# Electric track actuator for recliners

**Who needs it**
- Makers of recliner chairs, who fit one drive per moving rest on their assembly line.
- A failed drive means a service visit to a home, so one technician must be able to swap it with hand tools.

**What it is**
- An electric linear actuator: a slider runs along a fixed track and moves the back or leg rest.

**What it must do**
- Push 1,000 N. Pulling only brings the unloaded linkage home.
- Run at 34 mm/s without load, within 10%.
- Travel 333 mm. Retracted, the slider's pivot stands 127 mm from the frame pin. Both within 5 mm.
- Hold 1,000 N with the power off.
- Stop by itself at both ends.
- Carry 10 kg of linkage resting on the slider.
- Work at 10% duty.

**Limits**
- At most 600 mm long, 190 mm wide and 85 mm high, without the lead.
- At most 2.5 kg.
- Dry rooms. It must survive 60 °C in a closed lorry.

**What it mates with**
- Frame, drive end: a 10 mm pin through a 5 mm steel tab, 23 mm above the frame's floor.
- Frame, far end: two M6 bolts in the floor, 61.5 mm apart across the track. We drill to suit the length.
- Linkage: two arms 92 mm apart, each with a 12 mm pivot pin, 25 mm long, and two 6 mm thread-forming screws 41.5 mm apart, centred on the pin along the track.
- Supply: 29 V DC, 58 W nominal, up to 5 A for short runs, through a two-pin DIN 41529 plug. The hand switch reverses the polarity. There are no other wires.

**Volume and cost**
- 100,000 a year.
- This is a low-cost component, and price decides between suppliers.

**Design reasoning**

## What 127 mm leaves for the drive

The slider must hold a pivot and two screws 41.5 mm apart, so I make it 60 mm long. Half of that, plus 14 mm of overrun before it strikes anything, takes 44 mm of the 127. That leaves 83 mm between the gearbox's front face and the frame pin.

The free track is 333 + 60 + 14 + 13 = 420 mm. With its ends in their sockets it is 440 mm long.

The main load is 1,000 N towards the pin, and I allow 1,500 N as a peak. It puts the screw in compression.

| Choice | Option | Result |
|---|---|---|
| Motor | in line with the screw | The motor alone is 83.5 mm long behind its mounting face. No room is left for reducer and thrust bearing |
| | **square to the track** | Costs width: 168 mm of the 190 allowed |
| Screw | single start, 3 mm lead | Holds better by itself, but needs 5.5:1 gearing for the speed: 1.27 N m / (5.5 × 0.69) = 0.33 N m at the same gear efficiency, nearly all of the motor's 0.35 |
| | **two starts, 6 mm lead, with a brake** | 0.25 N m at the motor |
| Track | one extrusion, slotted on one side | One piece fewer, but the nut hangs on a single web and pushes off centre |
| | **rail above, channel below** | A 7 mm slot on each side and two equal webs |

## Speed and thrust from one worm stage

A two-start worm drives a 22-tooth wheel, so the ratio is 11:1. At 3,700 rpm the slider runs at 3,700 / 11 × 6 / 60 = 33.6 mm/s.

At a friction of 0.12 the screw asks 1,000 N × 6.25 mm × tan(8.7° + 7.1°) = 1.77 N m. The slider's guides bring it to 1.81, and the brake's drag adds 0.12. Through the worm, at 0.69 efficiency, that is 1.93 / (11 × 0.69) = 0.25 N m. The motor gives 0.35 N m at 10% duty, which lasts to a friction of about 0.17.

- **Screw:** Tr14 × 6. With a 10.5 mm root and at most 428 mm from nut to brake disc, it buckles at π² × 206,000 × 597 / 428² = 6.6 kN.
- **Thrust bearing:** a 6202 ball bearing, 3.75 kN static. The push uses 0.27 of that and the peak 0.4, where 0.5 is allowed.
- **Teeth:** 1.93 N m / 14.5 mm = 133 N. The wheel is acetal, so its teeth are made 0.25 mm thicker and the steel thread thinner.
- **Worm thrust:** pushing drives the worm into the motor's rear ball bearing. Pulling, or lowering a load, drives its domed tip onto a hard pad in the cover. A nylon screw behind the pad sets the end play.

## A fast screw that runs back

The 8.7° lead angle exceeds the 7.1° friction angle, so 1,000 N turns the screw back with 6.25 N m × tan 1.61° = 0.18 N m. A lower friction makes this worse. The brake must therefore grow with the load.

A hardened disc, keyed to the screw, presses on a bronze drum with the full thrust. In lifting the drum turns with the disc. In lowering a wrap spring locks the drum, and the disc rubs. At 0.12 it holds 0.12 × 1,000 N × 9.4 mm = 1.1 N m. Disc and screw balance at a friction of 0.06; above that the brake locks by itself.

The motor must drive through this friction when it lowers a load. The face bears 1,000 N / 203 mm² = 4.9 MPa, so it is oil-filled and greased.

## Track and slider

The nut is part of the slider, and the linkage pins lie on the screw's axis, so the push doesn't tip the slider. The slider wraps the track with 0.2 mm play and stops the nut turning.

The linkage bends the track by 98 N × 513 mm / 4 = 12.6 N m. If the rail's two side walls worked alone (145 mm³), they would see 87 MPa, about half of the 170 at which 6063-T6 yields.

## Stopping on two wires

Two changeover microswitches sit inside the rail, 350 mm apart, and a cam on the nut presses them. They are in series with the motor. A thrown switch cuts the supply and shorts the motor through a diode, so the slider stops within about 1 mm. Its own diode lets the slider back out when the polarity reverses.

The switches sit on a plastic duct that keeps lugs and wires off the aluminium. Four harness wires leave it through a slot in the collar and meet lead and motor in four plug-in connectors, walled off from the gears.

## Pieces and processes at 100,000 a year

| Piece | Material | Process | What it asks of the shape |
|---|---|---|---|
| Gearbox body, cover | PA6-GF30 | injection moulding | seam through the screw's axis, so bearing and track lay in from the side |
| Rail collar, end cap | PA6-GF30 | injection moulding | drafted sockets with lead-ins |
| Motor cover | ABS | injection moulding | ramped snap bead that strips off its core |
| Switch carrier | ABS | injection moulding | open duct, no undercut |
| Slider | acetal | injection moulding, thread chased | two slides form the passage for the track |
| Worm wheel | acetal | moulded blank, hobbed teeth | free run-out for the hob |
| Rail, lower channel | aluminium 6063-T6 | extrusion, sawn, anodised | screw ports with open slits |
| Lead screw | steel C45 | turning, milled flats | diameters step down from the thread |
| Brake disc | steel C45 | stamping, hardened | flat, one hole |
| Brake drum | sintered bronze | sintering, sized | steps along one axis |
| Brake spring | spring steel | coiling | square wire |
| End bracket | steel DC01, 2.5 mm | stamping, coated | reliefs beside the bend |

Bought parts are the motor with its worm, ball bearing, switches, diodes, connectors, harness wire, lead with plug, thrust pad, brass washer, rating label and screws. The screw's thread is cut; rolling it is the first saving to look at.

## Assembly and service

1. Screw the motor to the gearbox body.
2. Slide the wired switch carrier into the rail, then screw on collar and channel.
3. Push the slider on from the far end. Turn the greased screw, with wheel and brake on it, through the collar into the nut.
4. Fit end cap and bracket with four screws.
5. Lay the track into the body; the wheel rolls into mesh. Seat the lead's strain relief and lay in the connectors.
6. Close the cover with seven screws, drop in the thrust pad, set the thrust screw and snap on the motor cover.

A technician swaps the whole drive: pins, link screws, two bolts and the plug.

## Check against the brief

| Target | Verdict |
|---|---|
| 1,000 N push | Motor, screw and bearing met, up to a friction of about 0.17. The nut's acetal thread and the plastic ribs and lugs that carry the push are to be tested |
| 34 mm/s ±10% | Met at the motor's nominal speed: 33.6 without load. Its maker must keep it within 3,370 to 4,110 rpm. An estimated 24 at full thrust |
| 333 and 127 mm, ±5 | Met nominally. Switch scatter moves each end about 1 mm; to be tested |
| Hold 1,000 N | Met from a friction of 0.06, if disc and screw share it. Below that it relies on the motor's own drag: at 0.05 the brake lacks 0.16 N m, and the motor adds an estimated 0.34; to be tested with fresh grease. If it slips, disc and drum need a larger diameter |
| Stop at both ends | Met, with collar and end cap as last stops. The cam can press each switch 1.5 mm past its opening point; scatter and play take 1.3 |
| 10 kg on the slider | Met in the rail; the plastic sockets are to be tested |
| 10% duty | Motor met, with 0.25 of its 0.35 N m. Pressure on the acetal tooth flanks is high; a life test must prove it. Lowering 1,000 N, the brake makes 0.12 × 1,000 N × 0.3 m/s = 36 W of heat beside the acetal wheel, whose temperature must be worked out |
| 600 × 190 × 85 mm | Met: 532 × 168 × 73 |
| 2.5 kg | Met: 1.92 kg specified; adding up the pieces gives nearer 2.14 |
| 60 °C | Met for the long carrier: it outgrows the rail by 1.2 mm and has 1.6. The other plastic fits are to be tested |
| Pins, bolts, screws, plug | Met: 6 mm fork with 10.2 mm holes, 23 mm up; 6.6 mm slots 61.5 apart; slider 90 mm wide, with 12.15 mm sockets 26 deep and 5 mm pilots 41.5 apart; DIN 41529 plug |
| Supply up to 5 A | Met at a friction of 0.12, with about 3.9 A at full thrust. At the friction limit it comes to about 5 A; to be tested. Driving the 1,500 N peak would take an estimated 5.5 A; the buyer must say what the supply does there |
| Swap with hand tools | Met |
| Low cost | Not costed; the price at 100,000 a year must be worked out before release |

The brake doesn't act on a pull. There only gearing and motor friction hold, an estimated 600 N, so the drive suits linkages that load it in push.

design.py (build123d, millimetres) builds the pieces and their assembly, and ends with product, the parts list, where each made piece names the folder of its shop programs. Its other words: bodies: what moves as one, the first standing still; joins: how the copies of a body hold; joints: a tree, each at 0 in the pose drawn; holds_by: the pair that keeps a setting, or hand, or load; flexible: thin and springy; couples: gears, screws, belts and cables; followers: pushed along until they touch; cables: drawn only; order: each copy with the way it comes from, and how far; show: about six seconds of the product at work; stands: false if it is held, hung or bolted down; mounted: what a wall, door or bench holds; carries: the load of its use; yearly: how many are made in a year; spec: the ratings, loads, sizes and flows of such a product; lead: screwed in along its way; aside: pushed off its place meanwhile; drives: what moves each axis; tools: tool points with their payload; tolerances: datums, sizes and fits that matter, by piece. Part 1 of 2:

FILE: design.py
"""Track actuator for recliners: DC motor, worm stage and a lead screw that drives a slider along an aluminium track.

Track pieces have their Z along the track, towards the gearbox, and their Y up from the screw's axis.
Gearbox and motor pieces have their X along the track, their Y up and their Z towards the cover.
"""
from functools import cache
from math import acos, asin, atan, atan2, cos, degrees, hypot, pi, radians, sin, tan

from build123d import *


# ---- Layout: x = 0 at the gearbox's front face
AXIS_Z = 23  # screw above the foot
CENTRES = 19  # worm above the screw
WORM_X = 38
CLEVIS_X = 83
FREE_TRACK = 420
RETRACTED, STROKE = 127, 333  # clevis pin to slider socket; the travel that this track allows
THRUST, SPEED = 1000, 34  # N; mm/s without load
SLIDER_X = -331
HOME_X = CLEVIS_X - RETRACTED
DRAFT, FINE_DRAFT, SHUT_OFF = 1, 0.5, 3  # the last where steel shuts on steel
WALL, LEAD_IN = 2.5, 0.8

# ---- Track
TRACK_W, TRACK_R, TRACK_WALL = 31, 3, 1.6
RAIL_TOP, RAIL_BOTTOM = 20.5, 4
CHANNEL_TOP, CHANNEL_BOTTOM, CHANNEL_FLOOR = -3, -11.5, 1.4
GROOVE_W, GROOVE_DEPTH, GROOVE_PITCH = 3.2, 1, 5.6
ROOF, ROOF_W = 18.3, 16.7  # underside of the grooved back
PORT_D, PORT_RING, CHANNEL_RING, PORT_SLIT = 3.4, 5.8, 6, 1.7  # ports for ST4.2 screws
SIDE_PORT, CORNER_PORT, CHANNEL_PORT = (11.3, 8.6), (-10.2, 16), (11.4, -7.2)
TRACK_SCREWS = [SIDE_PORT, CORNER_PORT, CHANNEL_PORT, (-CHANNEL_PORT[0], CHANNEL_PORT[1])]
TRACK_SCREW_D, TRACK_SCREW_L, TRACK_HOLE = 4.2, 19, 4.7
LIP_X, LEDGE, KEEPER_W, KEEPER_TOP = 9.7, 11.5, 1.7, 19.3  # inside of the rail
SOCKET_PLAY, SOCKET_WALL, SOCKET_RIB = 0.15, 2.4, 1.2
COLLAR_ROOM = SOCKET_PLAY + SOCKET_WALL + 0.1
COLLAR_DEPTH, COLLAR_FLOOR, FLANGE_W, FLANGE_RISE = 14, 3, 38.2, 2.4
COLLAR_BORE, COLLAR_NOSE_D, HUB_GAP = 15, 18.4, 0.8  # its nose stops the wheel's hub while the track is laid in
WIRE_SLOT_L, WIRE_SLOT_W, WIRE_SLOT = 10, 5.6, (9, 16.4)  # passes the wires with their plugs on
CAP_DEPTH, CAP_FLOOR, CAP_WALL = 6, 2, 1.9
TIP_D, TIP_L, TIP_PLAY, TIP_BOSS = 8, 12, 0.3, 12.6  # plain bearing at the screw's tip
TRACK_X = -FREE_TRACK - CAP_DEPTH
TRACK_L = COLLAR_DEPTH - TRACK_X

# ---- End bracket; its slots take M6 bolts
BRACKET_T, BRACKET_BEND, BRACKET_W, BRACKET_H, BRACKET_R = 2.5, 1.5, 35, 47, 2.5
FOOT_W, FOOT_FRONT, FOOT_REAR, FOOT_R = 81, -6, 20.5, 4
RELIEF_W, RELIEF_END = 3.5, 5.5
SLOT_W, SLOT_L, SLOT_X, SLOT_SPAN = 6.6, 9, 1.4, 61.5
BRACKET_X = TRACK_X - CAP_FLOOR - BRACKET_T

# ---- Slider
SLIDER_L, SLIDER_W, SLIDER_PLAY, SLIDER_WALL = 60, 90, 0.2, 2.9
WING_TOP, WING_BOTTOM, CHEEK_T, CHEEK_RISE = 13, -14.6, 2.4, 1.5
RIB_T, RIB_PITCH, RIB_COUNT = 1.8, 9.5, 5
PIVOT_D, PIVOT_BOSS = 12.15, 16.4  # socket for a 12 mm pivot pin, at its bottom; the draft opens it outwards
LINK_D, LINK_BOSS, LINK_SPAN = 6.8, 10.2, 41.5
LINK_PILOT, LINK_RELIEF = 5, 2.5  # pilots for 6 mm thread-forming screws, behind the mouths
CELL_H, CELL_Y, MID_CELL_W, END_CELL_W, SPOKE_T = 22.4, -0.5, 24, 14, 1.6
SLEEVE_D, SLEEVE_BORE, NUT_L, WEB_T = 18.8, 15, 28, 3.2  # nut and its webs
CAM_X, CAM_T, CAM_TOP, CAM_FLAT, CAM_RAMP, CAM_LIFT = -3.9, 3, 16.6, 24, 3, 1.9  # switch cam

# ---- Lead screw: ISO 2904 Tr14 x 6 (P3), right hand
SCREW_D, SCREW_ROOT, SCREW_PITCH, SCREW_STARTS, FLANK = 14, 10.5, 3, 2, 15
SCREW_LEAD = SCREW_PITCH * SCREW_STARTS
SCREW_GROOVE = 1  # width at the root
NUT_BORE, NUT_ROOT, NUT_GROOVE = 11, 14.5, 1.2
TIP_X, THREAD_END, RELIEF_D, STOP_X, HUB_X = TRACK_X + 2, 14, 10.4, 21, 24
THREAD_X = TIP_X + TIP_L
SEAT_D, SEAT_END, SEAT_FLATS, FLATS_R = 12, 40, 8.5, 5.5  # the wheel's seat; its two flats run on through the brake disc
# Ball bearing 6202, 3.75 kN static: the thrust is 0.27 of that and the peak 0.4, where 0.5 is allowed
BEARING_X, BEARING_BORE, BEARING_D, BEARING_W, BEARING_RING = 50, 15, 35, 11, 21.4
END_PLAY = 0.35  # the retainer seats on the screw's end and leaves disc, drum and bearing this much
END_X = BEARING_X + BEARING_W + END_PLAY
RETAINER_D, RETAINER_PITCH, RETAINER_L, RETAINER_TAP, RETAINER_DRILL = 5, 0.8, 10, 10, 13  # tightened to 4 N m
WASHER_BORE, WASHER_D, WASHER_T = 5.3, 20, 1.5  # takes a pull to the inner ring

# ---- Load brake
# The thrust passes from the screw through the disc and the drum into the bearing. Lifting, the drum turns with the disc and the
# wrap spring lets it go. Lowering or at rest, the spring locks the drum, and the disc rubs on it only as hard as the load presses.
DISC_D, DISC_T, DISC_SEAT_D, DISC_PLAY = 22, 2, 10, 0.08
DRUM_X = SEAT_END + DISC_T
DISC_SEAT_END = DRUM_X - 0.3
DRUM_D, DRUM_RECESS_D, DRUM_RECESS, DRUM_BORE, DRUM_SHORT = 22, 15, 0.5, 8, 0.5
DRUM_NECK_D = BEARING_BORE + 0.005  # the middle of ISO 286 k5, a light press fit in the bearing
JOURNAL_D = DRUM_BORE - 0.04
SPRING_WIRE, SPRING_PITCH, SPRING_TURNS, SPRING_X = 1.2, 1.25, 5, DRUM_X + 0.3  # square wire, right hand
SPRING_R = (DRUM_D + SPRING_WIRE) / 2
SPRING_PRELOAD = 70  # wound so many degrees tighter than it sits: 0.87 mm on the diameter, 0.12 N m
TANG_BEND, TANG_END, TANG_SLOT, TANG_PAD = 2.4, 18.5, 1.5, (4.5, 10)  # its tang stands in a slot of the gearbox body

# ---- Worm stage
MODULE, TEETH, WORM_STARTS, WORM_PITCH_D, PRESSURE, BACKLASH = 1.25, 22, 2, 8, 20, 0.2
THICKEN = 0.25  # the acetal teeth are thicker by this, and the steel thread is thinner
HELIX = degrees(asin(WORM_STARTS * MODULE / WORM_PITCH_D))
WHEEL_PITCH_D = TEETH * MODULE / cos(radians(HELIX))
SHIFT = (CENTRES - (WHEEL_PITCH_D + WORM_PITCH_D) / 2) / MODULE
WHEEL_D = WHEEL_PITCH_D + 2 * MODULE * (1 + SHIFT)
WHEEL_W, WHEEL_RIM_D, WHEEL_WEB, WHEEL_RIBS, HUB_D, HUB_PLAY = 8, 23, 3, 6, 17, 0.3
SEAT_GRIP, SEAT_LAND = 0.04, 6  # a side, over a land in the middle of the bore: the wheel is pressed on
WORM_FROM, WORM_TO, WORM_TIP_D, WORM_TIP_R, WORM_TIP_END = 23, 41.5, 4, 10, 43.9  # from the motor's face; the tip is domed and hard
WORM_NECK_D, WORM_NECK_FROM = 10, 10  # the shaft is slimmer inside the gearbox, to clear a screw's boss and the wheel's tips
RATIO = TEETH / WORM_STARTS

# ---- Gearbox
CASE_L, CASE_HALF, CASE_R, SHOULDER, SHOULDER_R, FOOT_CORNER, CASE_EDGE = 69, 22, 31, 39.5, 4, 4, 1.8
CREASE, SLOPE = 22, 20
ROOM = CASE_HALF - WALL
LUG_R, LUG_GAP, LUG_T, LUG_EDGE, PIN_HOLE = 12.5, 6, 8, 2.5, 10.2  # fork for a 10 mm clevis pin
SEAM_LIP, SEAM_LIP_H, SEAM_LEAD, SEAM_PLAY = 1.1, 1.5, 0.4, 0.1
COVER_SCREW_D, COVER_SCREW_L, COVER_HOLE, PILOT_D, PILOT_DEPTH = 3.5, 32, 4.1, 2.9, 20  # holes at the seam
BOSS_D, WELL_D, CUP_D = 6.8, 7.6, 10.8
FRONT_SCREWS_X, MID_SCREWS_X, REAR_SCREWS_X, BEARING_SCREWS_Y, SEAT_Z = 8.3, 47, 64, 16, 19
# place, height of the head's seat, and the way in which the well opens to the edge
COVER_SCREWS = [((FRONT_SCREWS_X, 27), 17.5, None), ((49.5, 40.5), 12.8, None), ((MID_SCREWS_X, BEARING_SCREWS_Y), SEAT_Z, None),
                ((REAR_SCREWS_X, BEARING_SCREWS_Y), SEAT_Z, 0), ((MID_SCREWS_X, -BEARING_SCREWS_Y), SEAT_Z, None),
                ((REAR_SCREWS_X, -BEARING_SCREWS_Y), SEAT_Z, 0), ((FRONT_SCREWS_X, -19), SEAT_Z, -90)]
BOSS_TIES = {1: 62, 4: -90, 6: -45}  # bosses that stand close to a wall, and the way in which they join it
CASE_RIB, CRADLE_X, CRADLE_PLAY, BEARING_WINDOW, PARTITION = 2.2, 27, 0.4, 25.4, 28  # ribs and cradles
PAD_D, PAD_L, PAD_Z, PAD_BORE, PAD_BOSS = 5, 5, 11, 5.1, 12  # hard pad between the worm's tip and the red screw
THRUST_D, THRUST_L, THRUST_TAP = 6, 6, 7.5  # run in until it touches, then a tenth of a turn back; pulling 500 N puts 105 N, 5 MPa, on its face
CORD_ANGLE, CORD_D, CORD_NECK, CORD_RIB_D, CORD_RIBS, CORD_RIB_PITCH = 43, 4.5, 6.4, 8.4, 4, 2.2
WIRE_D, HARNESS_D, LEAD_HOLE_D, LEAD_HOLE = 1.7, 1.5, 7, (58, 25)  # the switches' wires are thin-walled 0.5 mm2
CONNECTOR_D, CONNECTOR_L, CONNECTOR_X, CONNECTOR_PITCH, CONNECTOR_COUNT = 5, 20, 27, 5.1, 4  # stacked in a slot over the partition
CONNECTOR_SLOT, CONNECTOR_HOOK = CONNECTOR_D + 0.35, 1.3

# ---- Motor and its cover
MOTOR_Y, MOTOR_D, MOTOR_L, MOTOR_NOSE_D, MOTOR_NOSE_L, MOTOR_PCD, SHAFT_D = 33, 52, 78, 19, 3, 36, 12
CAN_T, CAN_END_T = 2.5, 1.5  # the can's tube, which carries the magnets' flux, and its end with the bearing cup
SHIELD_T, ROTOR_D, ROTOR_L, ROTOR_Z, AIR_GAP, COMMUTATOR_D, BRUSH_Z = 10, 37, 45, -46.5, 0.6, 18, -15
MAGNET_L, MAGNET_ARC, ROTOR_SLOTS, BRUSH_SIZE, TERMINAL_SPAN, TERMINAL_H = 50, 120, 12, (11, 5, 6), 3.4, 4
# Two ball bearings 6001, 2.36 kN static. Pushing drives the worm into the motor with 135 N, which the shaft's shoulder puts on the rear one.
MOTOR_BEARING_D, MOTOR_BEARING_W, MOTOR_BEARINGS_Z = 28, 8, (-SHIELD_T, -MOTOR_L - 4)
MOTOR_SCREW_D, MOTOR_SCREW_L, MOTOR_PAD_T, MOTOR_PAD_D, MOTOR_WELL_D, SHAFT_HOLE = 4, 8, 3, 13, 8.8, 13
NECK_Y, NECK_W, NECK_DEPTH, NECK_ARC = 25, 2, 1.2, 140  # groove between the gearbox and its motor ring
HOOD_D, HOOD_Y, HOOD_L, HOOD_WALL, HOOD_EDGE, HOOD_DRAFT = 60, 36, 83, 1.8, 3.5, 0.6
HOOD_BOSS_D, HOOD_BOSS_TOP, HOOD_BOSS_H = 21, 17, 4
HOOD_STEP_Z, HOOD_STEP = 76, 0.5  # the line round its far end
PRY_ANGLE, PRY_W, PRY_H = 69, 11, 0.8
SPIGOT_L, SPIGOT_D, BEAD, BEAD_END, BARB_D, BARB_ARC = 7, 55.2, 0.5, 3, 56.3, 24  # snap
BEAD_RAMP = 0.6  # the barbs reach 0.45 behind the bead, which holds on 40 degrees and strips off its core over them
LABEL_FROM, LABEL_L, LABEL_ARC, LABEL_T, LABEL_R = 9, 38, 100, 0.15, 1.5

# ---- Limit switches
SWITCH_L, SWITCH_H, SWITCH_T, SWITCH_X, SWITCH_Y = 19.8, 9.5, 6.4, 8.2, 14.9  # subminiature microswitch, DIN 41635 B, with a short lever
PEG_D, PEG_L, PEG_PITCH, PEG_INSET, PEG_COUNT, SHELF_T, GATE_TAB = 2.35, 4.5, 9.5, 2.9, 4, 1, 16
# The lever's hump, from the mounting holes. The cam's flat passes at 9.2: it presses 2.8 and goes 1.5 past the opening point,
# against 0.6 for the switch and 0.7 for the plays of slider and carrier, the slider's roll and the tolerances.
LEVER_FREE, LEVER_OPENS, LEVER_LOWEST = 12, 10.7, 8.5
HINGE_H, HINGE_Z, LEVER_L, LEVER_W, LEVER_T, HUMP_R, HUMP_H = 7.6, -6.5, 12, 3.6, 0.3, 2.5, 1.4
LUG_SPAN, LUG_OUT, LUG_W, LUG_SHEET = 16, 3.5, 2, 0.5
COMMON_LUG, OPEN_LUG, CLOSED_LUG = -LUG_SPAN / 2, 0.8, LUG_SPAN / 2  # along the switch, from the hinge's end: common, normally open, normally closed
DIODE_D, DIODE_L, DIODE_X, DIODE_LEAD, DIODE_SLEEVE = 3.6, 7.4, 0.8, 3, 1.2
DIODE_FOLD, DIODE_TILT, DIODE_ROOM = 2.4, 45, 12  # it lies beyond the switch's end, with one lead folded back under the lugs
STRIP_X, STRIP_T, DUCT_WALL, DUCT_TOP, DUCT_PLAY = 8.5, 1.4, 0.9, 17, 0.1  # the carrier is a duct that keeps lugs and wires off the rail
CARRIER_PLAY = 0.8  # at each end: 35 K make the carrier 1 mm longer than the rail
THROW, RUN_ON = 3, 1  # a switch throws so far before the cam's flat and shorts the motor, and the slider runs on so far
CAM_REACH = CAM_FLAT / 2 + THROW - RUN_ON - (HINGE_Z + LEVER_L)
SWITCHES_X = [HOME_X + CAM_REACH, HOME_X - STROKE - CAM_REACH]
PLUG_AT, PLUG_D, PLUG_L = (64, 104), 13, 30

BASE = (Align.CENTER, Align.CENTER, Align.MIN)
HANGING = (Align.CENTER, Align.CENTER, Align.MAX)
OUTWARDS = (Align.MIN, Align.CENTER, Align.CENTER)


def polar(radius, angle, about=(0, 0)):
    return about[0] + radius * cos(radians(angle)), about[1] + radius * sin(radians(angle))


def lean(height, angle=DRAFT):
    """How far a drafted face moves over that height."""
    return height * tan(radians(angle))


def span(x0, x1, y0, y1, mode=Mode.ADD):
    """A rectangle of the open sketch, by its edges."""
    with Locations(((x0 + x1) / 2, (y0 + y1) / 2)):
        Rectangle(abs(x1 - x0), abs(y1 - y0), mode=mode)


def turned(points):
    """Half section, as (radius, z), of a piece that is round about Z."""
    with BuildSketch(Plane.XZ) as section:
        Polygon(*points, align=None)
    return section.sketch


def groove_turn(root_r, mouth_r, root_w, flank, lead):
    """One right-hand turn of a thread's groove, which starts on +X at z = 0."""
    mouth_w = root_w + 2 * lean(abs(mouth_r - root_r), flank)
    with BuildPart() as groove:
        with BuildLine() as path:
            Helix(lead, lead, root_r)
        section = turned([(root_r, -root_w / 2), (mouth_r, -mouth_w / 2), (mouth_r, mouth_w / 2), (root_r, root_w / 2)])
        sweep(section, path=path.line, is_frenet=True)
    return groove.part


def groove_starts(through, pitch, lead, z0, z1):
    """Where the turns of all starts begin, so that they cover z0 to z1 and one passes +X at z = through."""
    first, last = int((z0 - lead - through) // pitch), int((z1 - through) // pitch) + 1
    return [(0, 0, through + k * pitch) for k in range(first, last + 1)]


# ---------------------------------------------------------------- Track
def track_outline(grow, plane=Plane.XY):
    """Rail and channel as one rounded rectangle, larger all round by grow."""
    with BuildSketch(plane) as outline:
        with Locations((0, (RAIL_TOP + CHANNEL_BOTTOM) / 2)):
            RectangleRounded(TRACK_W + 2 * grow, RAIL_TOP - CHANNEL_BOTTOM + 2 * grow, TRACK_R + grow)
    return outline.sketch


def screw_port(at, opens):
    """Cuts a port into the open sketch, with its slit towards that angle."""
    with Locations(Location(at, opens)):
        Circle(PORT_D / 2, mode=Mode.SUBTRACT)
        Rectangle(CHANNEL_RING / 2 + 0.8, PORT_SLIT, align=(Align.MIN, Align.CENTER), mode=Mode.SUBTRACT)


def rail_section():
    half, inner, under = TRACK_W / 2, TRACK_W / 2 - TRACK_WALL, RAIL_TOP - TRACK_WALL
    port_x, port_y = SIDE_PORT
    with BuildSketch() as section:
        span(-half, half, RAIL_BOTTOM, RAIL_TOP)
        fillet(section.vertices().group_by(Axis.Y)[-1], TRACK_R)
        with Locations((0, under)):
            RectangleRounded(2 * inner, 2 * under, TRACK_R - TRACK_WALL, align=(Align.CENTER, Align.MAX), mode=Mode.SUBTRACT)
        span(-ROOF_W / 2, ROOF_W / 2, ROOF, under)
        with Locations((0, RAIL_TOP)), GridLocations(GROOVE_PITCH, 0, 3, 1):
            Rectangle(GROOVE_W, 2 * GROOVE_DEPTH, mode=Mode.SUBTRACT)
        # lips that bear on the slider's webs, and the three ports
        for side in (1, -1):
            span(side * LIP_X, side * inner, RAIL_BOTTOM, port_y)
            span(side * port_x, side * inner, port_y, LEDGE)
        span(-inner, CORNER_PORT[0], CORNER_PORT[1] - PORT_RING / 2, under)
        span(CORNER_PORT[0], 0, ROOF, under)
        with Locations(SIDE_PORT, (-port_x, port_y), CORNER_PORT):
            Circle(PORT_RING / 2)
        span(ROOF_W / 2, ROOF_W / 2 + KEEPER_W, ROOF, KEEPER_TOP, Mode.SUBTRACT)  # keeps the switch carrier's edge
        screw_port(SIDE_PORT, 215)
        screw_port((-port_x, port_y), 0)
        screw_port(CORNER_PORT, 0)
        fillet([v for v in section.vertices() if v.Y > RAIL_TOP - GROOVE_DEPTH - 0.1 and abs(v.X) < ROOF_W / 2 or v.Y < RAIL_BOTTOM + 0.1], 0.4)
    return section.sketch


def channel_section():
    half, inner, floor = TRACK_W / 2, TRACK_W / 2 - TRACK_WALL, CHANNEL_BOTTOM + CHANNEL_FLOOR
    port_x, port_y = CHANNEL_PORT
    with BuildSketch() as section:
        span(-half, half, CHANNEL_BOTTOM, CHANNEL_TOP)
        fillet(section.vertices().group_by(Axis.Y)[0], TRACK_R)
        span(-inner, inner, port_y, CHANNEL_TOP, Mode.SUBTRACT)
        span(-LIP_X + 0.4, LIP_X - 0.4, floor, port_y, Mode.SUBTRACT)
        for side in (1, -1):
            span(side * port_x, side * inner, port_y, port_y + CHANNEL_RING / 2)
            with Locations((side * port_x, port_y)):
                Circle(CHANNEL_RING / 2)
        screw_port(CHANNEL_PORT, 100)
        screw_port((-port_x, port_y), 80)
        fillet([v for v in section.vertices() if v.Y > CHANNEL_TOP - 0.1 or abs(v.Y - floor) < 0.1], 0.4)
    return section.sketch


def make_rail():
    with BuildPart() as rail:
        extrude(rail_section(), TRACK_L)
    return rail.part


def make_lower_channel():
    with BuildPart() as channel:
        extrude(channel_section(), TRACK_L)
    return channel.part


def track_socket(depth, wall, floor):
    """A cup for the track's end, which seats on z = 0; four ribs enter the slots."""
    with BuildPart() as cup:
        extrude(track_outline(SOCKET_PLAY + wall, Plane.XY.offset(-floor)), depth + floor, taper=FINE_DRAFT)
        with BuildPart(mode=Mode.SUBTRACT):
            extrude(track_outline(SOCKET_PLAY), depth, taper=-FINE_DRAFT)
            extrude(track_outline(0, Plane.XY.offset(depth - LEAD_IN)), LEAD_IN, taper=-45)
            with BuildSketch():
                with Locations((0, (RAIL_BOTTOM + CHANNEL_TOP) / 2)), GridLocations(TRACK_W, RAIL_BOTTOM - CHANNEL_TOP - 2 * SOCKET_PLAY - SOCKET_RIB, 2, 2):
                    Rectangle(2, SOCKET_RIB)
            extrude(amount=4, taper=DRAFT, mode=Mode.SUBTRACT)
        with Locations(*TRACK_SCREWS):
            Cylinder(TRACK_HOLE / 2, floor, align=HANGING, mode=Mode.SUBTRACT)
    return cup.part


def make_end_cap():
    with BuildPart() as cap:
        add(track_socket(CAP_DEPTH, CAP_WALL, CAP_FLOOR))
        with BuildSketch():
            Circle(TIP_BOSS / 2)
        extrude(amount=TIP_L, taper=DRAFT)
        bore = (TIP_D + TIP_PLAY) / 2
        revolve(turned([(0, 0), (bore, 0), (bore + lean(TIP_L, FINE_DRAFT), TIP_L - 0.6), (bore + 0.7, TIP_L), (0, TIP_L)]), mode=Mode.SUBTRACT)
    return cap.part


def make_rail_collar():
    with BuildPart() as collar:
        add(track_socket(COLLAR_DEPTH, SOCKET_WALL, COLLAR_FLOOR))
        with BuildSketch():
            with Locations((0, (RAIL_TOP + CHANNEL_BOTTOM) / 2)):
                RectangleRounded(FLANGE_W, RAIL_TOP - CHANNEL_BOTTOM + 2 * (SOCKET_PLAY + SOCKET_WALL + FLANGE_RISE), 5.5)
            with Locations(*TRACK_SCREWS):
                Circle(TRACK_HOLE / 2, mode=Mode.SUBTRACT)
        extrude(amount=-COLLAR_FLOOR)
        nose = HUB_X - HUB_GAP - COLLAR_DEPTH
        with BuildSketch(Plane.XY.offset(-COLLAR_FLOOR)):
            Circle(COLLAR_NOSE_D / 2)
        extrude(amount=COLLAR_FLOOR - nose, taper=FINE_DRAFT)
        with BuildSketch():
            Circle(COLLAR_BORE / 2)
            with Locations(WIRE_SLOT):
                SlotOverall(WIRE_SLOT_L, WIRE_SLOT_W)
        extrude(amount=-nose, taper=-FINE_DRAFT, mode=Mode.SUBTRACT)
        mirror(about=Plane.XY, mode=Mode.REPLACE)  # opens away from the gearbox
    return collar.part


def make_end_bracket():
    """Origin: on the floor, in the middle of the upright's outer face."""
    t, bend_end = BRACKET_T, BRACKET_T + BRACKET_BEND
    with BuildPart() as bracket:
        with BuildSketch() as foot:
            span(FOOT_FRONT, FOOT_REAR, -FOOT_W / 2, FOOT_W / 2)
            span(FOOT_FRONT, bend_end, -BRACKET_W / 2, BRACKET_W / 2, Mode.SUBTRACT)
            with Locations((RELIEF_END, 0)), GridLocations(0, BRACKET_W + RELIEF_W, 1, 2):
                SlotOverall(2 * (RELIEF_END - FOOT_FRONT), RELIEF_W, align=(Align.MAX, Align.CENTER), mode=Mode.SUBTRACT)
            fillet([v for v in foot.vertices() if abs(v.Y) > FOOT_W / 2 - 0.1 or v.X < FOOT_FRONT + 0.1], FOOT_R)
            with Locations((SLOT_X, 0)), GridLocations(0, SLOT_SPAN, 1, 2):
                SlotOverall(SLOT_L, SLOT_W, mode=Mode.SUBTRACT)
        extrude(amount=t)
        with BuildSketch(Plane.XZ):
            with Locations((bend_end, bend_end)):
                Circle(bend_end)
                Circle(BRACKET_BEND, mode=Mode.SUBTRACT)
            span(0, bend_end, 0, bend_end, Mode.INTERSECT)
        extrude(amount=BRACKET_W / 2, both=True)
        with BuildSketch(Plane.YZ) as upright:
            span(-BRACKET_W / 2, BRACKET_W / 2, bend_end, BRACKET_H)
            fillet(upright.vertices().group_by(Axis.Y)[-1], BRACKET_R)
            with Locations((0, AXIS_Z)), Locations(*TRACK_SCREWS):
                Circle(TRACK_HOLE / 2, mode=Mode.SUBTRACT)
        extrude(amount=t)
    return bracket.part


# ---------------------------------------------------------------- Slider, screw and wheel
TUBE_X, TUBE_TOP = TRACK_W / 2 + SLIDER_PLAY + SLIDER_WALL, RAIL_TOP + SLIDER_PLAY + SLIDER_WALL
NUT_PHASE = (THREAD_X + SCREW_PITCH / 2 - SLIDER_X) % SCREW_PITCH  # the nut's grooves lie on the screw's ridges


def slider_wing():
    """Outside of the slider's +X half: tube, wing, cheeks, ribs and the cored side face."""
    tip = SLIDER_W / 2
    parting = Plane((0, 0, 0), x_dir=(0, 0, -1), z_dir=(1, 0, 0))
    with BuildPart() as wing:
        with BuildSketch() as end_view:
            Polygon((0, WING_BOTTOM), (tip, WING_BOTTOM + lean(tip, FINE_DRAFT)), (tip, WING_TOP), (TUBE_X, WING_TOP + lean(tip - TUBE_X)),
                    (TUBE_X, TUBE_TOP), (0, TUBE_TOP + lean(TUBE_X, FINE_DRAFT)), align=None)
            fillet(end_view.vertices().group_by(Axis.Y)[-2], 4)
            fillet(end_view.vertices().sort_by_distance((TUBE_X, WING_TOP))[0], 1)
        extrude(amount=SLIDER_L / 2, both=True)
        with BuildPart():
            with BuildSketch(parting):
                with GridLocations(RIB_PITCH, 0, RIB_COUNT, 1):
                    Rectangle(RIB_T + lean(tip, FINE_DRAFT), 2 * TUBE_TOP, align=(Align.CENTER, Align.MIN))
            extrude(amount=tip, taper=FINE_DRAFT)
            with BuildSketch():
                Polygon((TUBE_X - 4, WING_TOP - 1), (tip - 1, WING_TOP - 1), (tip - 1, WING_TOP), (TUBE_X - 1, TUBE_TOP - 0.2), (TUBE_X - 4, TUBE_TOP - 0.2), align=None)
            extrude(amount=SLIDER_L / 2, both=True, mode=Mode.INTERSECT)
        for way in (1, -1):
            with BuildPart():
                with BuildSketch(parting):
                    span(way * (SLIDER_L / 2 - CHEEK_T), way * SLIDER_L, 0, 2 * TUBE_TOP)
                extrude(amount=tip, taper=FINE_DRAFT)
                with BuildSketch() as cheek:
                    Polygon((0, WING_TOP - 1), (tip, WING_TOP - 1), (tip, WING_TOP + CHEEK_RISE), (TUBE_X, TUBE_TOP + CHEEK_RISE),
                            (0, TUBE_TOP + CHEEK_RISE + lean(TUBE_X)), align=None)
                    fillet(cheek.vertices().group_by(Axis.Y)[-2], 8)
                extrude(amount=SLIDER_L / 2, both=True, mode=Mode.INTERSECT)
        # three bosses, each tied into its cell by crossed spokes
        pivot_mouth = PIVOT_D + 2 * lean(tip - TUBE_X, FINE_DRAFT)
        with BuildSketch(parting.offset(tip)):
            for at, width, boss, hole in ((0, MID_CELL_W, PIVOT_BOSS, pivot_mouth), (LINK_SPAN / 2, END_CELL_W, LINK_BOSS, LINK_PILOT), (-LINK_SPAN / 2, END_CELL_W, LINK_BOSS, LINK_PILOT)):
                with Locations((at, CELL_Y)):
                    Rectangle(width, CELL_H)
                    for way in (1, -1):
                        Rectangle(hypot(width, CELL_H), SPOKE_T, rotation=way * degrees(atan2(CELL_H, width)), mode=Mode.SUBTRACT)
                with Locations((at, 0)):
                    Circle(boss / 2, mode=Mode.SUBTRACT)
                    Circle(hole / 2)
        extrude(amount=TUBE_X - tip, taper=FINE_DRAFT, mode=Mode.SUBTRACT)
        with BuildSketch(parting.offset(tip)), GridLocations(LINK_SPAN, 0, 2, 1):
            Circle(LINK_D / 2)
        extrude(amount=-LINK_RELIEF, taper=DRAFT, mode=Mode.SUBTRACT)
    return wing.part


@cache
def slider_moulding():
    """The slider as it leaves the mould, with a plain bore."""
    half = SLIDER_L / 2
    with BuildPart() as passage:
        extrude(track_outline(SLIDER_PLAY), half, taper=-FINE_DRAFT)
        extrude(track_outline(SLIDER_PLAY, Plane.XY.offset(half - LEAD_IN)), LEAD_IN, taper=-45)
        with BuildSketch():
            Circle(SLEEVE_D / 2)
        extrude(amount=half + 1, taper=FINE_DRAFT, mode=Mode.SUBTRACT)
        with BuildSketch():
            span(-TUBE_X, TUBE_X, RAIL_BOTTOM - SLIDER_PLAY - WEB_T, RAIL_BOTTOM - SLIDER_PLAY)
        extrude(amount=half + 1, taper=FINE_DRAFT, mode=Mode.SUBTRACT)
        # cam: a flat that holds the switch down through the overtravel, and a ramp
        flat, end, back = CAM_FLAT / 2, CAM_FLAT / 2 + CAM_RAMP, CAM_X - CAM_T
        with BuildPart(mode=Mode.SUBTRACT):
            with BuildSketch(Plane.XZ):
                Polygon((back, 0), (CAM_X, 0), (CAM_X - lean(flat, FINE_DRAFT), flat), (CAM_X - CAM_LIFT, end), (back + lean(end, FINE_DRAFT), end), align=None)
            extrude(amount=-CAM_TOP)
            split(bisect_by=Plane((0, CAM_TOP, 0), z_dir=(0, 1, lean(1))), keep=Keep.BOTTOM)
        mirror(about=Plane.XY)
    with BuildPart() as slider:
        add(slider_wing())
        mirror(about=Plane.YZ)
        add(passage.part, mode=Mode.SUBTRACT)
        step = half - NUT_L
        revolve(turned([(0, -half), (SLEEVE_BORE / 2 + lean(half + step, FINE_DRAFT), -half), (SLEEVE_BORE / 2, step - 1.5), (NUT_BORE / 2, step),
                        (NUT_BORE / 2 + lean(NUT_L, FINE_DRAFT), half - 1.2), (NUT_ROOT / 2 + 0.2, half), (0, half)]), mode=Mode.SUBTRACT)
    return slider.part


def make_slider():
    with BuildPart() as slider:
        add(slider_moulding())
        # the thread is chased on a lathe instead of unscrewed from a core
        groove = groove_turn(NUT_ROOT / 2, NUT_BORE / 2 - 0.3, NUT_GROOVE, FLANK, SCREW_LEAD)
        for at in groove_starts(NUT_PHASE, SCREW_PITCH, SCREW_LEAD, SLIDER_L / 2 - NUT_L - 2, SLIDER_L / 2):
            with Locations(at):
                add(groove, mode=Mode.SUBTRACT)
    return slider.part


def threaded_bar(leads):
    """So many leads of the screw's thread, from z = 0: the faces of one lead, repeated."""
    groove = groove_turn(SCREW_ROOT / 2, SCREW_D / 2 + 0.3, SCREW_GROOVE, FLANK, SCREW_LEAD)
    with BuildPart() as one:
        Cylinder(SCREW_D / 2, SCREW_LEAD, align=BASE)
        for at in groove_starts(0, SCREW_PITCH, SCREW_LEAD, 0, SCREW_LEAD):
            with Locations(at):
                add(groove, mode=Mode.SUBTRACT)
    first, last = one.faces().filter_by(GeomType.PLANE).sort_by(Axis.Z)
    flanks = one.faces().filter_by(GeomType.PLANE, reverse=True)
    steps = [Pos(0, 0, k * SCREW_LEAD) for k in range(leads)]
    return Solid(Shell([first, steps[-1] * last, *[step * face for step in steps for face in flanks]]))


def keyed_hole(d, play, height=0):
    """A hole of that diameter with two flats, wider all round by play than the screw."""
    with BuildSketch(Plane.XY.offset(height)) as hole:
        Circle(d / 2 + play)
        Rectangle(SEAT_FLATS + 2 * play, SCREW_D, mode=Mode.INTERSECT)
    return hole.sketch


def make_lead_screw():
    """z is the product's x."""
    r, relief, seat, disc, journal = SCREW_D / 2, RELIEF_D / 2, SEAT_D / 2, DISC_SEAT_D / 2, JOURNAL_D / 2
    with BuildPart() as screw:
        revolve(turned([(0, THREAD_END), (relief, THREAD_END), (relief, STOP_X), (r, STOP_X), (r, HUB_X), (seat, HUB_X), (seat, SEAT_END), (disc, SEAT_END),
                        (disc, DISC_SEAT_END - 0.3), (disc - 0.3, DISC_SEAT_END), (journal, DISC_SEAT_END), (journal, END_X - 0.4), (journal - 0.4, END_X), (0, END_X)]))
        with BuildSketch(Plane.XZ) as flats:  # they run out in the cutter's radius, before the wheel
            span(SEAT_FLATS / 2, SCREW_D, HUB_X - FLATS_R, DRUM_X)
            fillet(flats.vertices().sort_by_distance((0, 0))[0], FLATS_R)
            mirror(about=Plane.YZ)
        extrude(amount=r, both=True, mode=Mode.SUBTRACT)
        with Locations((0, 0, END_X)):
            Cylinder(RETAINER_D / 2, RETAINER_TAP, align=HANGING, mode=Mode.SUBTRACT)
            Cylinder((RETAINER_D - RETAINER_PITCH) / 2, RETAINER_DRILL, align=HANGING, mode=Mode.SUBTRACT)
        revolve(turned([(0, TIP_X), (TIP_D / 2 - 0.5, TIP_X), (TIP_D / 2, TIP_X + 0.5), (TIP_D / 2, THREAD_X), (0, THREAD_X)]))
        with Locations((0, 0, THREAD_X)):
            add(threaded_bar((THREAD_END - THREAD_X) // SCREW_LEAD), clean=False)
        revolve(turned([(relief, THREAD_X), (r + 1, THREAD_X), (r + 1, THREAD_X + r + 1 - relief)]), mode=Mode.SUBTRACT, clean=False)
    return screw.part


@cache
def wheel_blank():
    """The worm wheel as moulded, about the middle of its rim. The web lies under the mesh, and the brake disc sits in its back."""
    front, back, half = HUB_X - WORM_X, SEAT_END - HUB_PLAY - WORM_X, WHEEL_W / 2
    hub, rim, web, recess = HUB_D / 2, WHEEL_RIM_D / 2, back - WHEEL_WEB, DISC_D / 2 + 0.4
    with BuildPart() as wheel:
        revolve(turned([(0, front), (hub - 0.4, front), (hub - lean(web - front, FINE_DRAFT), front + 0.4), (hub, web), (rim - lean(web + half), web), (rim, -half),
                        (WHEEL_D / 2, -half), (WHEEL_D / 2, half), (recess + lean(half - back), half), (recess, back), (0, back)]))
        with BuildSketch(Plane.XY.offset(web)):
            with PolarLocations((hub + rim) / 2, WHEEL_RIBS):
                Rectangle(rim - hub + 1.5, 1.8)
        extrude(amount=0.5 - half - web, taper=DRAFT)
        middle, mouth = (front + back) / 2, (back - front - SEAT_LAND) / 2
        extrude(keyed_hole(SEAT_D, -SEAT_GRIP, middle), SEAT_LAND / 2, both=True, mode=Mode.SUBTRACT)
        for way in (1, -1):
            extrude(keyed_hole(SEAT_D, -SEAT_GRIP, middle + way * SEAT_LAND / 2), way * mouth, taper=-FINE_DRAFT, mode=Mode.SUBTRACT)
        extrude(keyed_hole(SEAT_D, 0.5 - SEAT_GRIP, front), 0.5, taper=45, mode=Mode.SUBTRACT)
    return wheel.part


def tooth_gap():
    """One involute gap of the wheel, on +X, square to the axis."""
    pitch_r, angle = WHEEL_PITCH_D / 2, atan(tan(radians(PRESSURE)) / cos(radians(HELIX)))
    base_r, root_r, out_r = pitch_r * cos(angle), pitch_r - (1.25 - SHIFT) * MODULE, WHEEL_D / 2 + 0.2
    at_base = (pi / 2 - 2 * SHIFT * tan(radians(PRESSURE)) - THICKEN / MODULE) / TEETH - (tan(angle) - angle)
    radii = [base_r + (out_r - base_r) * (k / 4) ** 1.5 for k in range(5)]
    flank = [polar(r, degrees(at_base + tan(acos(base_r / r)) - acos(base_r / r))) for r in radii]
    root = polar(root_r, 0.7 * degrees(at_base))
    with BuildSketch() as gap:
        with BuildLine():
            Spline(*flank)
            Line(root, flank[0])
            mirror(about=Plane.XZ)
            for x, y in (root, flank[-1]):
                Line((x, y), (x, -y))
        make_face()
    return gap.face()


def make_worm_wheel():
    twist = degrees((WHEEL_W + 0.4) * tan(radians(HELIX)) / (WHEEL_PITCH_D / 2))
    gap = Solid.extrude_linear_with_rotation(tooth_gap(), (0, 0, 0), (0, 0, WHEEL_W + 0.4), twist)
    with BuildPart() as wheel:
        add(wheel_blank())
        with Locations((0, 0, -WHEEL_W / 2 - 0.2)), PolarLocations(0, TEETH, start_angle=90 - twist / 2):
            add(gap, mode=Mode.SUBTRACT)
    return wheel.part


def make_brake_disc():
    with BuildPart() as disc:
        Cylinder(DISC_D / 2, DISC_T, align=BASE)
        extrude(keyed_hole(DISC_SEAT_D, DISC_PLAY), DISC_T, mode=Mode.SUBTRACT)
    return disc.part


def make_brake_drum(stock=0):
    """Oil-filled bronze, along +Z from its rubbing face. The neck carries the ball bearing; stock is what sizing takes off neck and bore."""
    r, neck, bore, shoulder = DRUM_D / 2, DRUM_NECK_D / 2 + stock, DRUM_BORE / 2 - stock, BEARING_X - DRUM_X
    end, edge, land = shoulder + BEARING_W - DRUM_SHORT, 0.3, 0.2  # each chamfer ends in a land, which spares the punches a feather edge
    with BuildPart() as drum:
        revolve(turned([(DRUM_RECESS_D / 2, 0), (r, 0), (r, shoulder - edge), (r - land, shoulder - edge), (r - land - edge, shoulder), (neck, shoulder),
                        (neck, end - edge), (neck - land, end - edge), (neck - land - edge, end), (bore, end),
                        (bore, DRUM_RECESS + edge), (bore + land, DRUM_RECESS + edge), (bore + land + edge, DRUM_RECESS), (DRUM_RECESS_D / 2 - DRUM_RECESS, DRUM_RECESS)]))
    return drum.part


TANG_TURN = degrees(asin(TANG_BEND / (SPRING_R + TANG_BEND)))  # the coil ends this far before the tang's line
TANG_ROOT = polar(SPRING_R + TANG_BEND, -TANG_TURN)


def make_brake_spring():
    """Along +Z from its free end; the tang points to +X."""
    half, rise = SPRING_WIRE / 2, SPRING_TURNS * SPRING_PITCH
    with BuildPart() as turn:
        with BuildLine() as path:
            Helix(SPRING_PITCH, SPRING_PITCH / 2, SPRING_R)
        sweep(turned([(SPRING_R - half, 0), (SPRING_R + half, 0), (SPRING_R + half, SPRING_WIRE), (SPRING_R - half, SPRING_WIRE)]), path=path.line, is_frenet=True)
    with BuildPart() as spring:
        with Locations(*[Location((0, 0, k * SPRING_PITCH / 2), (0, 0, 180 * k - TANG_TURN)) for k in range(2 * SPRING_TURNS)]):
            add(turn.part, clean=False)
        with BuildSketch(Plane.XY.offset(rise)):
            with Locations(TANG_ROOT):
                Circle(TANG_BEND + half)
                Circle(TANG_BEND - half, mode=Mode.SUBTRACT)
            Polygon((0, 0), TANG_ROOT, (TANG_ROOT[0], SPRING_R), align=None, mode=Mode.INTERSECT)
            span(TANG_ROOT[0], TANG_END, -half, half)
        extrude(amount=SPRING_WIRE, clean=False)
    return spring.part


SHELF_Y, SHELF_W = SWITCH_Y - SWITCH_T / 2 - SHELF_T, STRIP_X - SWITCH_X + PEG_INSET + PEG_D
CARRIER_UNDERSIDE = [(STRIP_X + 0.5, SHELF_Y), (STRIP_X + 1.9, LEDGE + DUCT_PLAY)]  # it climbs over the rail's port


def make_switch_carrier():
    """z is the product's x. Each shelf has a row of pegs, so that the stroke can be set shorter in steps; the rail's roof keeps the switches on."""
    back, under, top = TRACK_W / 2 - TRACK_WALL - DUCT_PLAY, LEDGE + DUCT_PLAY, KEEPER_TOP - 0.2
    floor, root = under + DUCT_WALL, PEG_D / 2 + 0.045
    with BuildPart() as peg:
        revolve(turned([(0, 0), (root, 0), (root - lean(PEG_L, FINE_DRAFT), PEG_L - 0.3), (root - 0.35, PEG_L), (0, PEG_L)]))
    with BuildPart() as carrier:
        with BuildSketch(Plane.XY.offset(TRACK_X + CARRIER_PLAY)):
            Polygon((STRIP_X - 0.1, SHELF_Y), *CARRIER_UNDERSIDE, (back, under), (back - 0.06, DUCT_TOP), (back - 0.06 - DUCT_WALL, DUCT_TOP), (back - 0.11 - DUCT_WALL, floor),
                    (STRIP_X + STRIP_T + 0.07, floor), (STRIP_X + STRIP_T, top), (STRIP_X, top), align=None)
        extrude(amount=TRACK_L - 2 * CARRIER_PLAY)
        with Locations((STRIP_X, SHELF_Y, TRACK_X + TRACK_L / 2)):  # a tab takes the gate, clear of the rail
            Box(SHELF_W, SHELF_T, GATE_TAB, align=(Align.MAX, Align.MIN, Align.CENTER))
        for switch, inward in zip(SWITCHES_X, (-1, 1)):
            middle, length = switch + inward * (PEG_COUNT - 2) * PEG_PITCH / 2, (PEG_COUNT - 2) * PEG_PITCH + SWITCH_L + 2
            with Locations((STRIP_X + STRIP_T / 2, floor, middle - inward * DIODE_ROOM / 2)):
                Box(2 * STRIP_T, top - floor, length + DIODE_ROOM, align=(Align.CENTER, Align.MIN, Align.CENTER), mode=Mode.SUBTRACT)
            with Locations((STRIP_X, SHELF_Y, middle)):
                Box(SHELF_W, SHELF_T, length, align=(Align.MAX, Align.MIN, Align.CENTER))
            with Locations(Plane((SWITCH_X - PEG_INSET, SHELF_Y + SHELF_T, middle), x_dir=(1, 0, 0), z_dir=(0, 1, 0))), GridLocations(0, PEG_PITCH, 1, PEG_COUNT):
                add(peg.part)
    return carrier.part


# ---------------------------------------------------------------- Gearbox
WORM_AT = (WORM_X, CENTRES)
MOTOR_SCREWS = [polar(MOTOR_PCD / 2, angle, WORM_AT) for angle in (90, 270)]
CORD_PLANE = Plane((*WORM_AT, 0), x_dir=(0, 0, 1), z_dir=(*polar(1, CORD_ANGLE), 0))


def case_outline(inset=0, height=0):
    """The gearbox at its seam: square below, round about the motor, with a straight shoulder over the track."""
    towards = degrees(atan2(SHOULDER - CENTRES, -WORM_X) - acos(CASE_R / hypot(WORM_X, SHOULDER - CENTRES)))
    with BuildSketch(Plane.XY.offset(height)) as outline:
        with BuildLine():
            Polyline(polar(CASE_R, towards, WORM_AT), (0, SHOULDER), (0, -AXIS_Z), (CASE_L, -AXIS_Z), (CASE_L, CENTRES))
            CenterArc(WORM_AT, CASE_R, 0, towards)
        make_face()
        fillet(outline.vertices().group_by(Axis.Y)[0], FOOT_CORNER)
        fillet(outline.vertices().sort_by_distance((0, SHOULDER))[0], SHOULDER_R)
        if inset:
            offset(amount=-inset)
    return outline.sketch


@cache
def case_form(inset, sloped):
    """Half the gearbox as a solid from the seam up: its skin, or with an inset the room inside."""
    with BuildPart() as form:
        extrude(case_outline(inset), CASE_HALF - inset, taper=DRAFT)
        if sloped:
            slope = Plane((0, CREASE, CASE_HALF), x_dir=(1, 0, 0), z_dir=(0, sin(radians(SLOPE)), cos(radians(SLOPE))))
            split(bisect_by=slope.offset(-inset), keep=Keep.BOTTOM)
            fillet(form.edges().filter_by(Axis.X).group_by(Axis.Z)[-1].sort_by(Axis.Y)[-1], 3)
        rim = [e for e in form.edges() if e.bounding_box().min.Z > 1 and not (e.length > CASE_L / 2 and abs(e.center().Y - CREASE) < 2)]
        fillet(rim, CASE_EDGE if not inset else 0.6)
    return form.part


def collar_window(x0, x1, grow, draft=FINE_DRAFT):
    """Room for the collar from x0 to x1, opening with draft towards the seam."""
    side, low, high = min(TRACK_W / 2 + grow, ROOM - 0.2), CHANNEL_BOTTOM - grow, RAIL_TOP + grow
    with BuildPart() as window:
        with BuildSketch(Plane.YZ.offset(x0)) as section:
            Polygon((low - lean(side, draft), -SEAM_LIP_H), (high + lean(side, draft), -SEAM_LIP_H), (high, side), (low, side), align=None)
            fillet(section.vertices().group_by(Axis.Y)[-1], 5)
        extrude(amount=x1 - x0)
    return window.part


def clevis_lug():
    """One lug of the fork, cored from the gap."""
    low, skin = LUG_GAP / 2, LUG_T - WALL
    with BuildPart() as lug:
        with BuildSketch(Plane.XY.offset(low)):
            with Locations((CLEVIS_X, 0)):
                Circle(LUG_R)
            span(CASE_L - WALL - LUG_EDGE - 2, CLEVIS_X, -LUG_R, LUG_R)
        extrude(amount=LUG_T, taper=DRAFT)
        fillet(lug.edges().group_by(Axis.Z)[-1], LUG_EDGE)
        split(bisect_by=Plane.YZ.offset(CASE_L - 1.5))
        with BuildSketch(Plane.XY.offset(low)):  # pockets
            span(CASE_L + 0.5, CLEVIS_X - 2, WALL - LUG_R, LUG_R - WALL)
            with Locations((CLEVIS_X, 0)):
                Circle(PIN_HOLE / 2 + WALL, mode=Mode.SUBTRACT)
                for angle in (-22, 22):
                    Rectangle(4 * LUG_R, 2, rotation=angle, mode=Mode.SUBTRACT)
                with PolarLocations(8.8, 5, start_angle=-76, angular_range=152, endpoint=True):
                    Circle(1.3)
        extrude(amount=skin, taper=DRAFT, mode=Mode.SUBTRACT)
        with Locations((CLEVIS_X, 0, low)):
            Cylinder(PIN_HOLE / 2, LUG_T, align=BASE, mode=Mode.SUBTRACT)
    return lug.part


def lead_in(x0, x1, y0, y1, size):
    """What a chamfer takes off the mouth of that pocket, at the seam."""
    with BuildPart() as mouth:
        with BuildSketch():
            span(x0 - size, x1 + size, y0 - size, y1 + size)
        extrude(amount=size, taper=45)
    return mouth.part

def case_half(sloped):
    """What body and cover share: shell, lug, bosses, and the ribs that hold collar, hub, bearing and connectors."""
    t, floor, play = CASE_RIB, -AXIS_Z, 0.1
    flange_from, flange_to, flange_room = COLLAR_DEPTH - play, COLLAR_DEPTH + COLLAR_FLOOR + play, COLLAR_ROOM + FLANGE_RISE + 0.2
    pocket_from, pocket_to, boss_y, tie = BEARING_X - play, BEARING_X + BEARING_W + play, BEARING_SCREWS_Y, BEARING_D / 2 + 0.4
    slim = lean(ROOM, FINE_DRAFT)  # the ribs thicken by this towards their roots
    post, slot_from, slot_to = PARTITION + t / 2 + CONNECTOR_SLOT, CONNECTOR_X - 0.3, CONNECTOR_X + CONNECTOR_L + 0.3
    ribs = [
        (flange_from - slim - t, flange_from - slim, floor, PARTITION),  # before, behind and above the collar's flange
        (flange_to + slim, flange_to + slim + t, floor, PARTITION),
        (1, flange_to + t, PARTITION - t / 2 - 0.4, PARTITION + t / 2 - 0.4),
        (CRADLE_X - t / 2, CRADLE_X + t / 2, floor, PARTITION + t / 2),  # cradle for the wheel's hub; with the next two it walls the wires off the gears
        (CRADLE_X, MID_SCREWS_X, PARTITION - t / 2, PARTITION + t / 2),
        (MID_SCREWS_X - t / 2, MID_SCREWS_X + t / 2, boss_y + 1, PARTITION + t / 2),
        (pocket_from - slim - t, pocket_from - slim, floor, tie + 1),  # before, under and behind the bearing
        (BEARING_X + (BEARING_W - t) / 2, BEARING_X + (BEARING_W + t) / 2, floor, tie + 1),
        (pocket_to + slim, pocket_to + slim + t + 0.4, floor, tie + 1),
        (MID_SCREWS_X, CASE_L, tie, tie + t),  # leads the thrust to the lug, as the floor does
        (pocket_to + 1, CASE_L, floor, -boss_y),  # joins the corner's boss to both walls
        (slot_from - t, slot_from + 4, post, post + t),  # hooks that keep the connectors on the partition and let the wires pass
        (slot_from - t, slot_from, post - CONNECTOR_HOOK, CENTRES + CASE_R),
        (slot_to - 4, slot_to + t, post, post + 3.5),
        (slot_to, slot_to + t, post - CONNECTOR_HOOK, post + 3.5),
    ]
    if not sloped:
        ribs.append((pocket_from - TANG_PAD[0], pocket_from - 1, -TANG_PAD[1] / 2, TANG_PAD[1] / 2))  # backs the slot for the brake spring's tang
    with BuildPart() as room:
        add(case_form(WALL, sloped))
        for rib in ribs:
            with BuildSketch():
                span(*rib)
            extrude(amount=CASE_HALF, taper=-FINE_DRAFT, mode=Mode.SUBTRACT)
        with BuildSketch():
            with Locations(*[at for at, _, _ in COVER_SCREWS]):
                Circle(BOSS_D / 2)
            with Locations(*[Location(COVER_SCREWS[k][0], way) for k, way in BOSS_TIES.items()]):
                Rectangle(BOSS_D - 1.5, BOSS_D - 1.2, align=(Align.MIN, Align.CENTER))
        extrude(amount=CASE_HALF, taper=-FINE_DRAFT, mode=Mode.SUBTRACT)
        if sloped:
            for at, seat, _ in COVER_SCREWS:
                with BuildSketch(Plane.XY.offset(seat - WALL)), Locations(at):
                    Circle(CUP_D / 2)
                extrude(amount=CASE_HALF, taper=-FINE_DRAFT, mode=Mode.SUBTRACT)
            with BuildSketch(Plane.XY.offset(CONNECTOR_COUNT * CONNECTOR_PITCH - ROOM + 0.1)):  # shuts the connectors' slot
                span(WORM_X - t / 2, WORM_X + t / 2, PARTITION, post)
            extrude(amount=CASE_HALF, taper=-FINE_DRAFT, mode=Mode.SUBTRACT)
    with BuildPart() as half:
        add(case_form(0, sloped))
        add(room.part, mode=Mode.SUBTRACT)
        add(clevis_lug())
        add(collar_window(-1, flange_from + 1, COLLAR_ROOM), mode=Mode.SUBTRACT)
        add(collar_window(-1, LEAD_IN, COLLAR_ROOM, SHUT_OFF), mode=Mode.SUBTRACT)  # the window's outer edge leans more
        add(collar_window(flange_from, flange_to, flange_room), mode=Mode.SUBTRACT)
        add(collar_window(flange_to - 1, flange_to + t + 1, 1.2), mode=Mode.SUBTRACT)
        for x0, x1, d in ((CRADLE_X - t, CRADLE_X + t, HUB_D + CRADLE_PLAY), (pocket_from - TANG_PAD[0] - 1, pocket_to + t + 1.2, BEARING_WINDOW), (pocket_from, pocket_to, BEARING_D + 0.04)):
            with BuildSketch(Plane.YZ.offset(x0)):
                Circle(d / 2)
            extrude(amount=x1 - x0, mode=Mode.SUBTRACT)
        add(lead_in(flange_from, flange_to, CHANNEL_BOTTOM - flange_room + 0.4, RAIL_TOP + flange_room - 0.4, 1), mode=Mode.SUBTRACT)
        add(lead_in(CRADLE_X - t, CRADLE_X + t, -HUB_D / 2, HUB_D / 2, LEAD_IN), mode=Mode.SUBTRACT)
        add(lead_in(pocket_from, pocket_to, -BEARING_D / 2, BEARING_D / 2, 0.35 if sloped else 0.7), mode=Mode.SUBTRACT)
    return half.part


def seam_lip(play):
    """The lip on the inner half of the wall, broken at the collar and the cord; with play, its rebate."""
    with BuildPart() as lip:
        with BuildSketch():
            add(case_outline(WALL - SEAM_LIP - play))
            add(case_outline(WALL + 2 * play), mode=Mode.SUBTRACT)
            span(-1, COLLAR_DEPTH + COLLAR_FLOOR + CASE_RIB + 1 - play, -AXIS_Z, RAIL_TOP + 11 - play, Mode.SUBTRACT)
            with Locations(polar(CASE_R, CORD_ANGLE, WORM_AT)):
                Rectangle(10, CORD_RIB_D + 2 - 2 * play, rotation=CORD_ANGLE, mode=Mode.SUBTRACT)
        extrude(amount=SEAM_LIP_H + 2 * play)
        if not play:  # lead-in
            with BuildPart(mode=Mode.INTERSECT):
                extrude(case_outline(WALL - SEAM_LIP), SEAM_LIP_H - SEAM_LEAD)
                extrude(case_outline(WALL - SEAM_LIP, SEAM_LIP_H - SEAM_LEAD), SEAM_LEAD, taper=45)
    return lip.part


def cord_hole():
    with BuildPart() as hole:
        with BuildSketch(CORD_PLANE.offset(CASE_R - WALL - 1)):
            Circle(CORD_NECK / 2)
        extrude(amount=WALL + 2)
    return hole.part


def make_gearbox_cover():
    with BuildPart() as cover:
        add(case_half(True))
        boss_z = PAD_Z + 0.5
        with BuildSketch(Plane.XY.offset(boss_z)), Locations(WORM_AT):
            Circle(PAD_BOSS / 2)
        extrude(amount=ROOM + 0.3 - boss_z, taper=-DRAFT)
        with Locations((*WORM_AT, CASE_HALF)):
            Cylinder(PAD_BORE / 2, CASE_HALF - PAD_Z, align=HANGING, mode=Mode.SUBTRACT)
            Cylinder(THRUST_D / 2, THRUST_TAP, align=HANGING, mode=Mode.SUBTRACT)
        for at, seat, opens in COVER_SCREWS:
            with BuildSketch(Plane.XY.offset(seat)), Locations(Location(at, opens or 0)):
                Circle(WELL_D / 2)
                if opens is not None:
                    Rectangle(WELL_D, WELL_D, align=(Align.MIN, Align.CENTER))
            extrude(amount=CASE_HALF - seat + 1, taper=-DRAFT, mode=Mode.SUBTRACT)
            with Locations(at):
                Cone(COVER_HOLE / 2, COVER_HOLE / 2 - lean(seat, FINE_DRAFT), seat, align=BASE, mode=Mode.SUBTRACT)
        add(seam_lip(SEAM_PLAY), mode=Mode.SUBTRACT)
        add(cord_hole(), mode=Mode.SUBTRACT)
    return cover.part


def motor_seat():
    """Ring, register, ribs and snap spigot on the body's back, about the motor's axis."""
    outer, inner, spigot, end = HOOD_D / 2, MOTOR_D / 2 + 0.05, SPIGOT_D / 2, HOOD_Y + SPIGOT_L
    with BuildPart() as seat:
        revolve(turned([(inner, ROOM + 0.1), (outer + lean(HOOD_Y - ROOM), ROOM + 0.1), (outer, HOOD_Y), (spigot, HOOD_Y), (spigot - lean(SPIGOT_L), end), (inner + lean(end - ROOM), end)]))
        groove = turned([(outer - NECK_DEPTH, NECK_Y - NECK_W / 2 + 0.2), (outer + 1, NECK_Y - NECK_W / 2 - 0.1), (outer + 1, NECK_Y + NECK_W / 2 + 0.1), (outer - NECK_DEPTH, NECK_Y + NECK_W / 2 - 0.2)])
        revolve(groove.rotate(Axis.Z, 90 - NECK_ARC / 2), revolution_arc=NECK_ARC, mode=Mode.SUBTRACT)
        catch, slope, bead = HOOD_Y + BEAD_END + 0.05, BEAD_RAMP / BEAD, outer - HOOD_WALL - BEAD
        for angle in (90, 270):
            barb = turned([*[(r, catch + slope * (r - bead)) for r in (spigot - 0.5, BARB_D / 2)], (BARB_D / 2, catch + 1.2), (spigot - 0.5, end - 0.5)])
            revolve(barb.rotate(Axis.Z, angle - BARB_ARC / 2), revolution_arc=BARB_ARC)
        with BuildSketch(Plane.XY.offset(MOTOR_Y)):
            Circle(MOTOR_NOSE_D / 2 + WALL)
            with GridLocations(0, MOTOR_PCD, 1, 2):
                Circle(MOTOR_PAD_D / 2)
            for angle in (45, 135):
                Rectangle(2 * inner + 1, 2, rotation=angle)
        extrude(amount=CASE_HALF - MOTOR_Y - 0.2, taper=-DRAFT)
    return seat.part


def make_gearbox_body():
    with BuildPart() as body:
        add(case_half(False))
        with Locations(WORM_AT):
            add(motor_seat())
        nose = MOTOR_NOSE_D / 2 + 0.07
        with BuildPart(mode=Mode.PRIVATE) as register:  # takes the motor's nose
            revolve(turned([(0, ROOM), (SHAFT_HOLE / 2, ROOM), (SHAFT_HOLE / 2, CASE_HALF), (nose - lean(MOTOR_Y - CASE_HALF), CASE_HALF),
                            (nose, MOTOR_Y - 0.5), (nose + 0.5, MOTOR_Y), (0, MOTOR_Y)]))
        with Locations(WORM_AT):
            add(register.part, mode=Mode.SUBTRACT)
        with BuildSketch(Plane.XY.offset(MOTOR_Y - MOTOR_PAD_T)), Locations(*MOTOR_SCREWS):
            Circle(MOTOR_WELL_D / 2)
        extrude(amount=ROOM - MOTOR_Y + MOTOR_PAD_T, taper=-DRAFT, mode=Mode.SUBTRACT)
        with Locations((0, 0, ROOM)):
            with Locations(*MOTOR_SCREWS):
                Cylinder((MOTOR_SCREW_D + 0.5) / 2, MOTOR_Y - ROOM, align=BASE, mode=Mode.SUBTRACT)
            with Locations(LEAD_HOLE):
                Cylinder(LEAD_HOLE_D / 2, WALL, align=BASE, mode=Mode.SUBTRACT)
        with Locations(*[at for at, _, _ in COVER_SCREWS]):
            Cone(PILOT_D / 2, PILOT_D / 2 - lean(PILOT_DEPTH, FINE_DRAFT), PILOT_DEPTH, align=BASE, mode=Mode.SUBTRACT)
        with BuildSketch(Plane.YZ.offset(BEARING_X)):  # slot for the brake spring's tang, with a flared mouth
            slot, flare = TANG_SLOT / 2, TANG_ROOT[0]
            Polygon((0, flare - 2), (slot + 2, flare - 2), (slot, flare), (slot - lean(ROOM - flare, FINE_DRAFT), ROOM - 0.3), (0, ROOM - 0.3), align=None)
            mirror(about=Plane.YZ)
        extrude(amount=-TANG_PAD[0] - 1, mode=Mode.SUBTRACT)
        add(cord_hole(), mode=Mode.SUBTRACT)
        mirror(about=Plane.XY, mode=Mode.REPLACE)
        add(seam_lip(0))
    return body.part


def hood_radius(z):
    return HOOD_D / 2 - lean(z, HOOD_DRAFT)
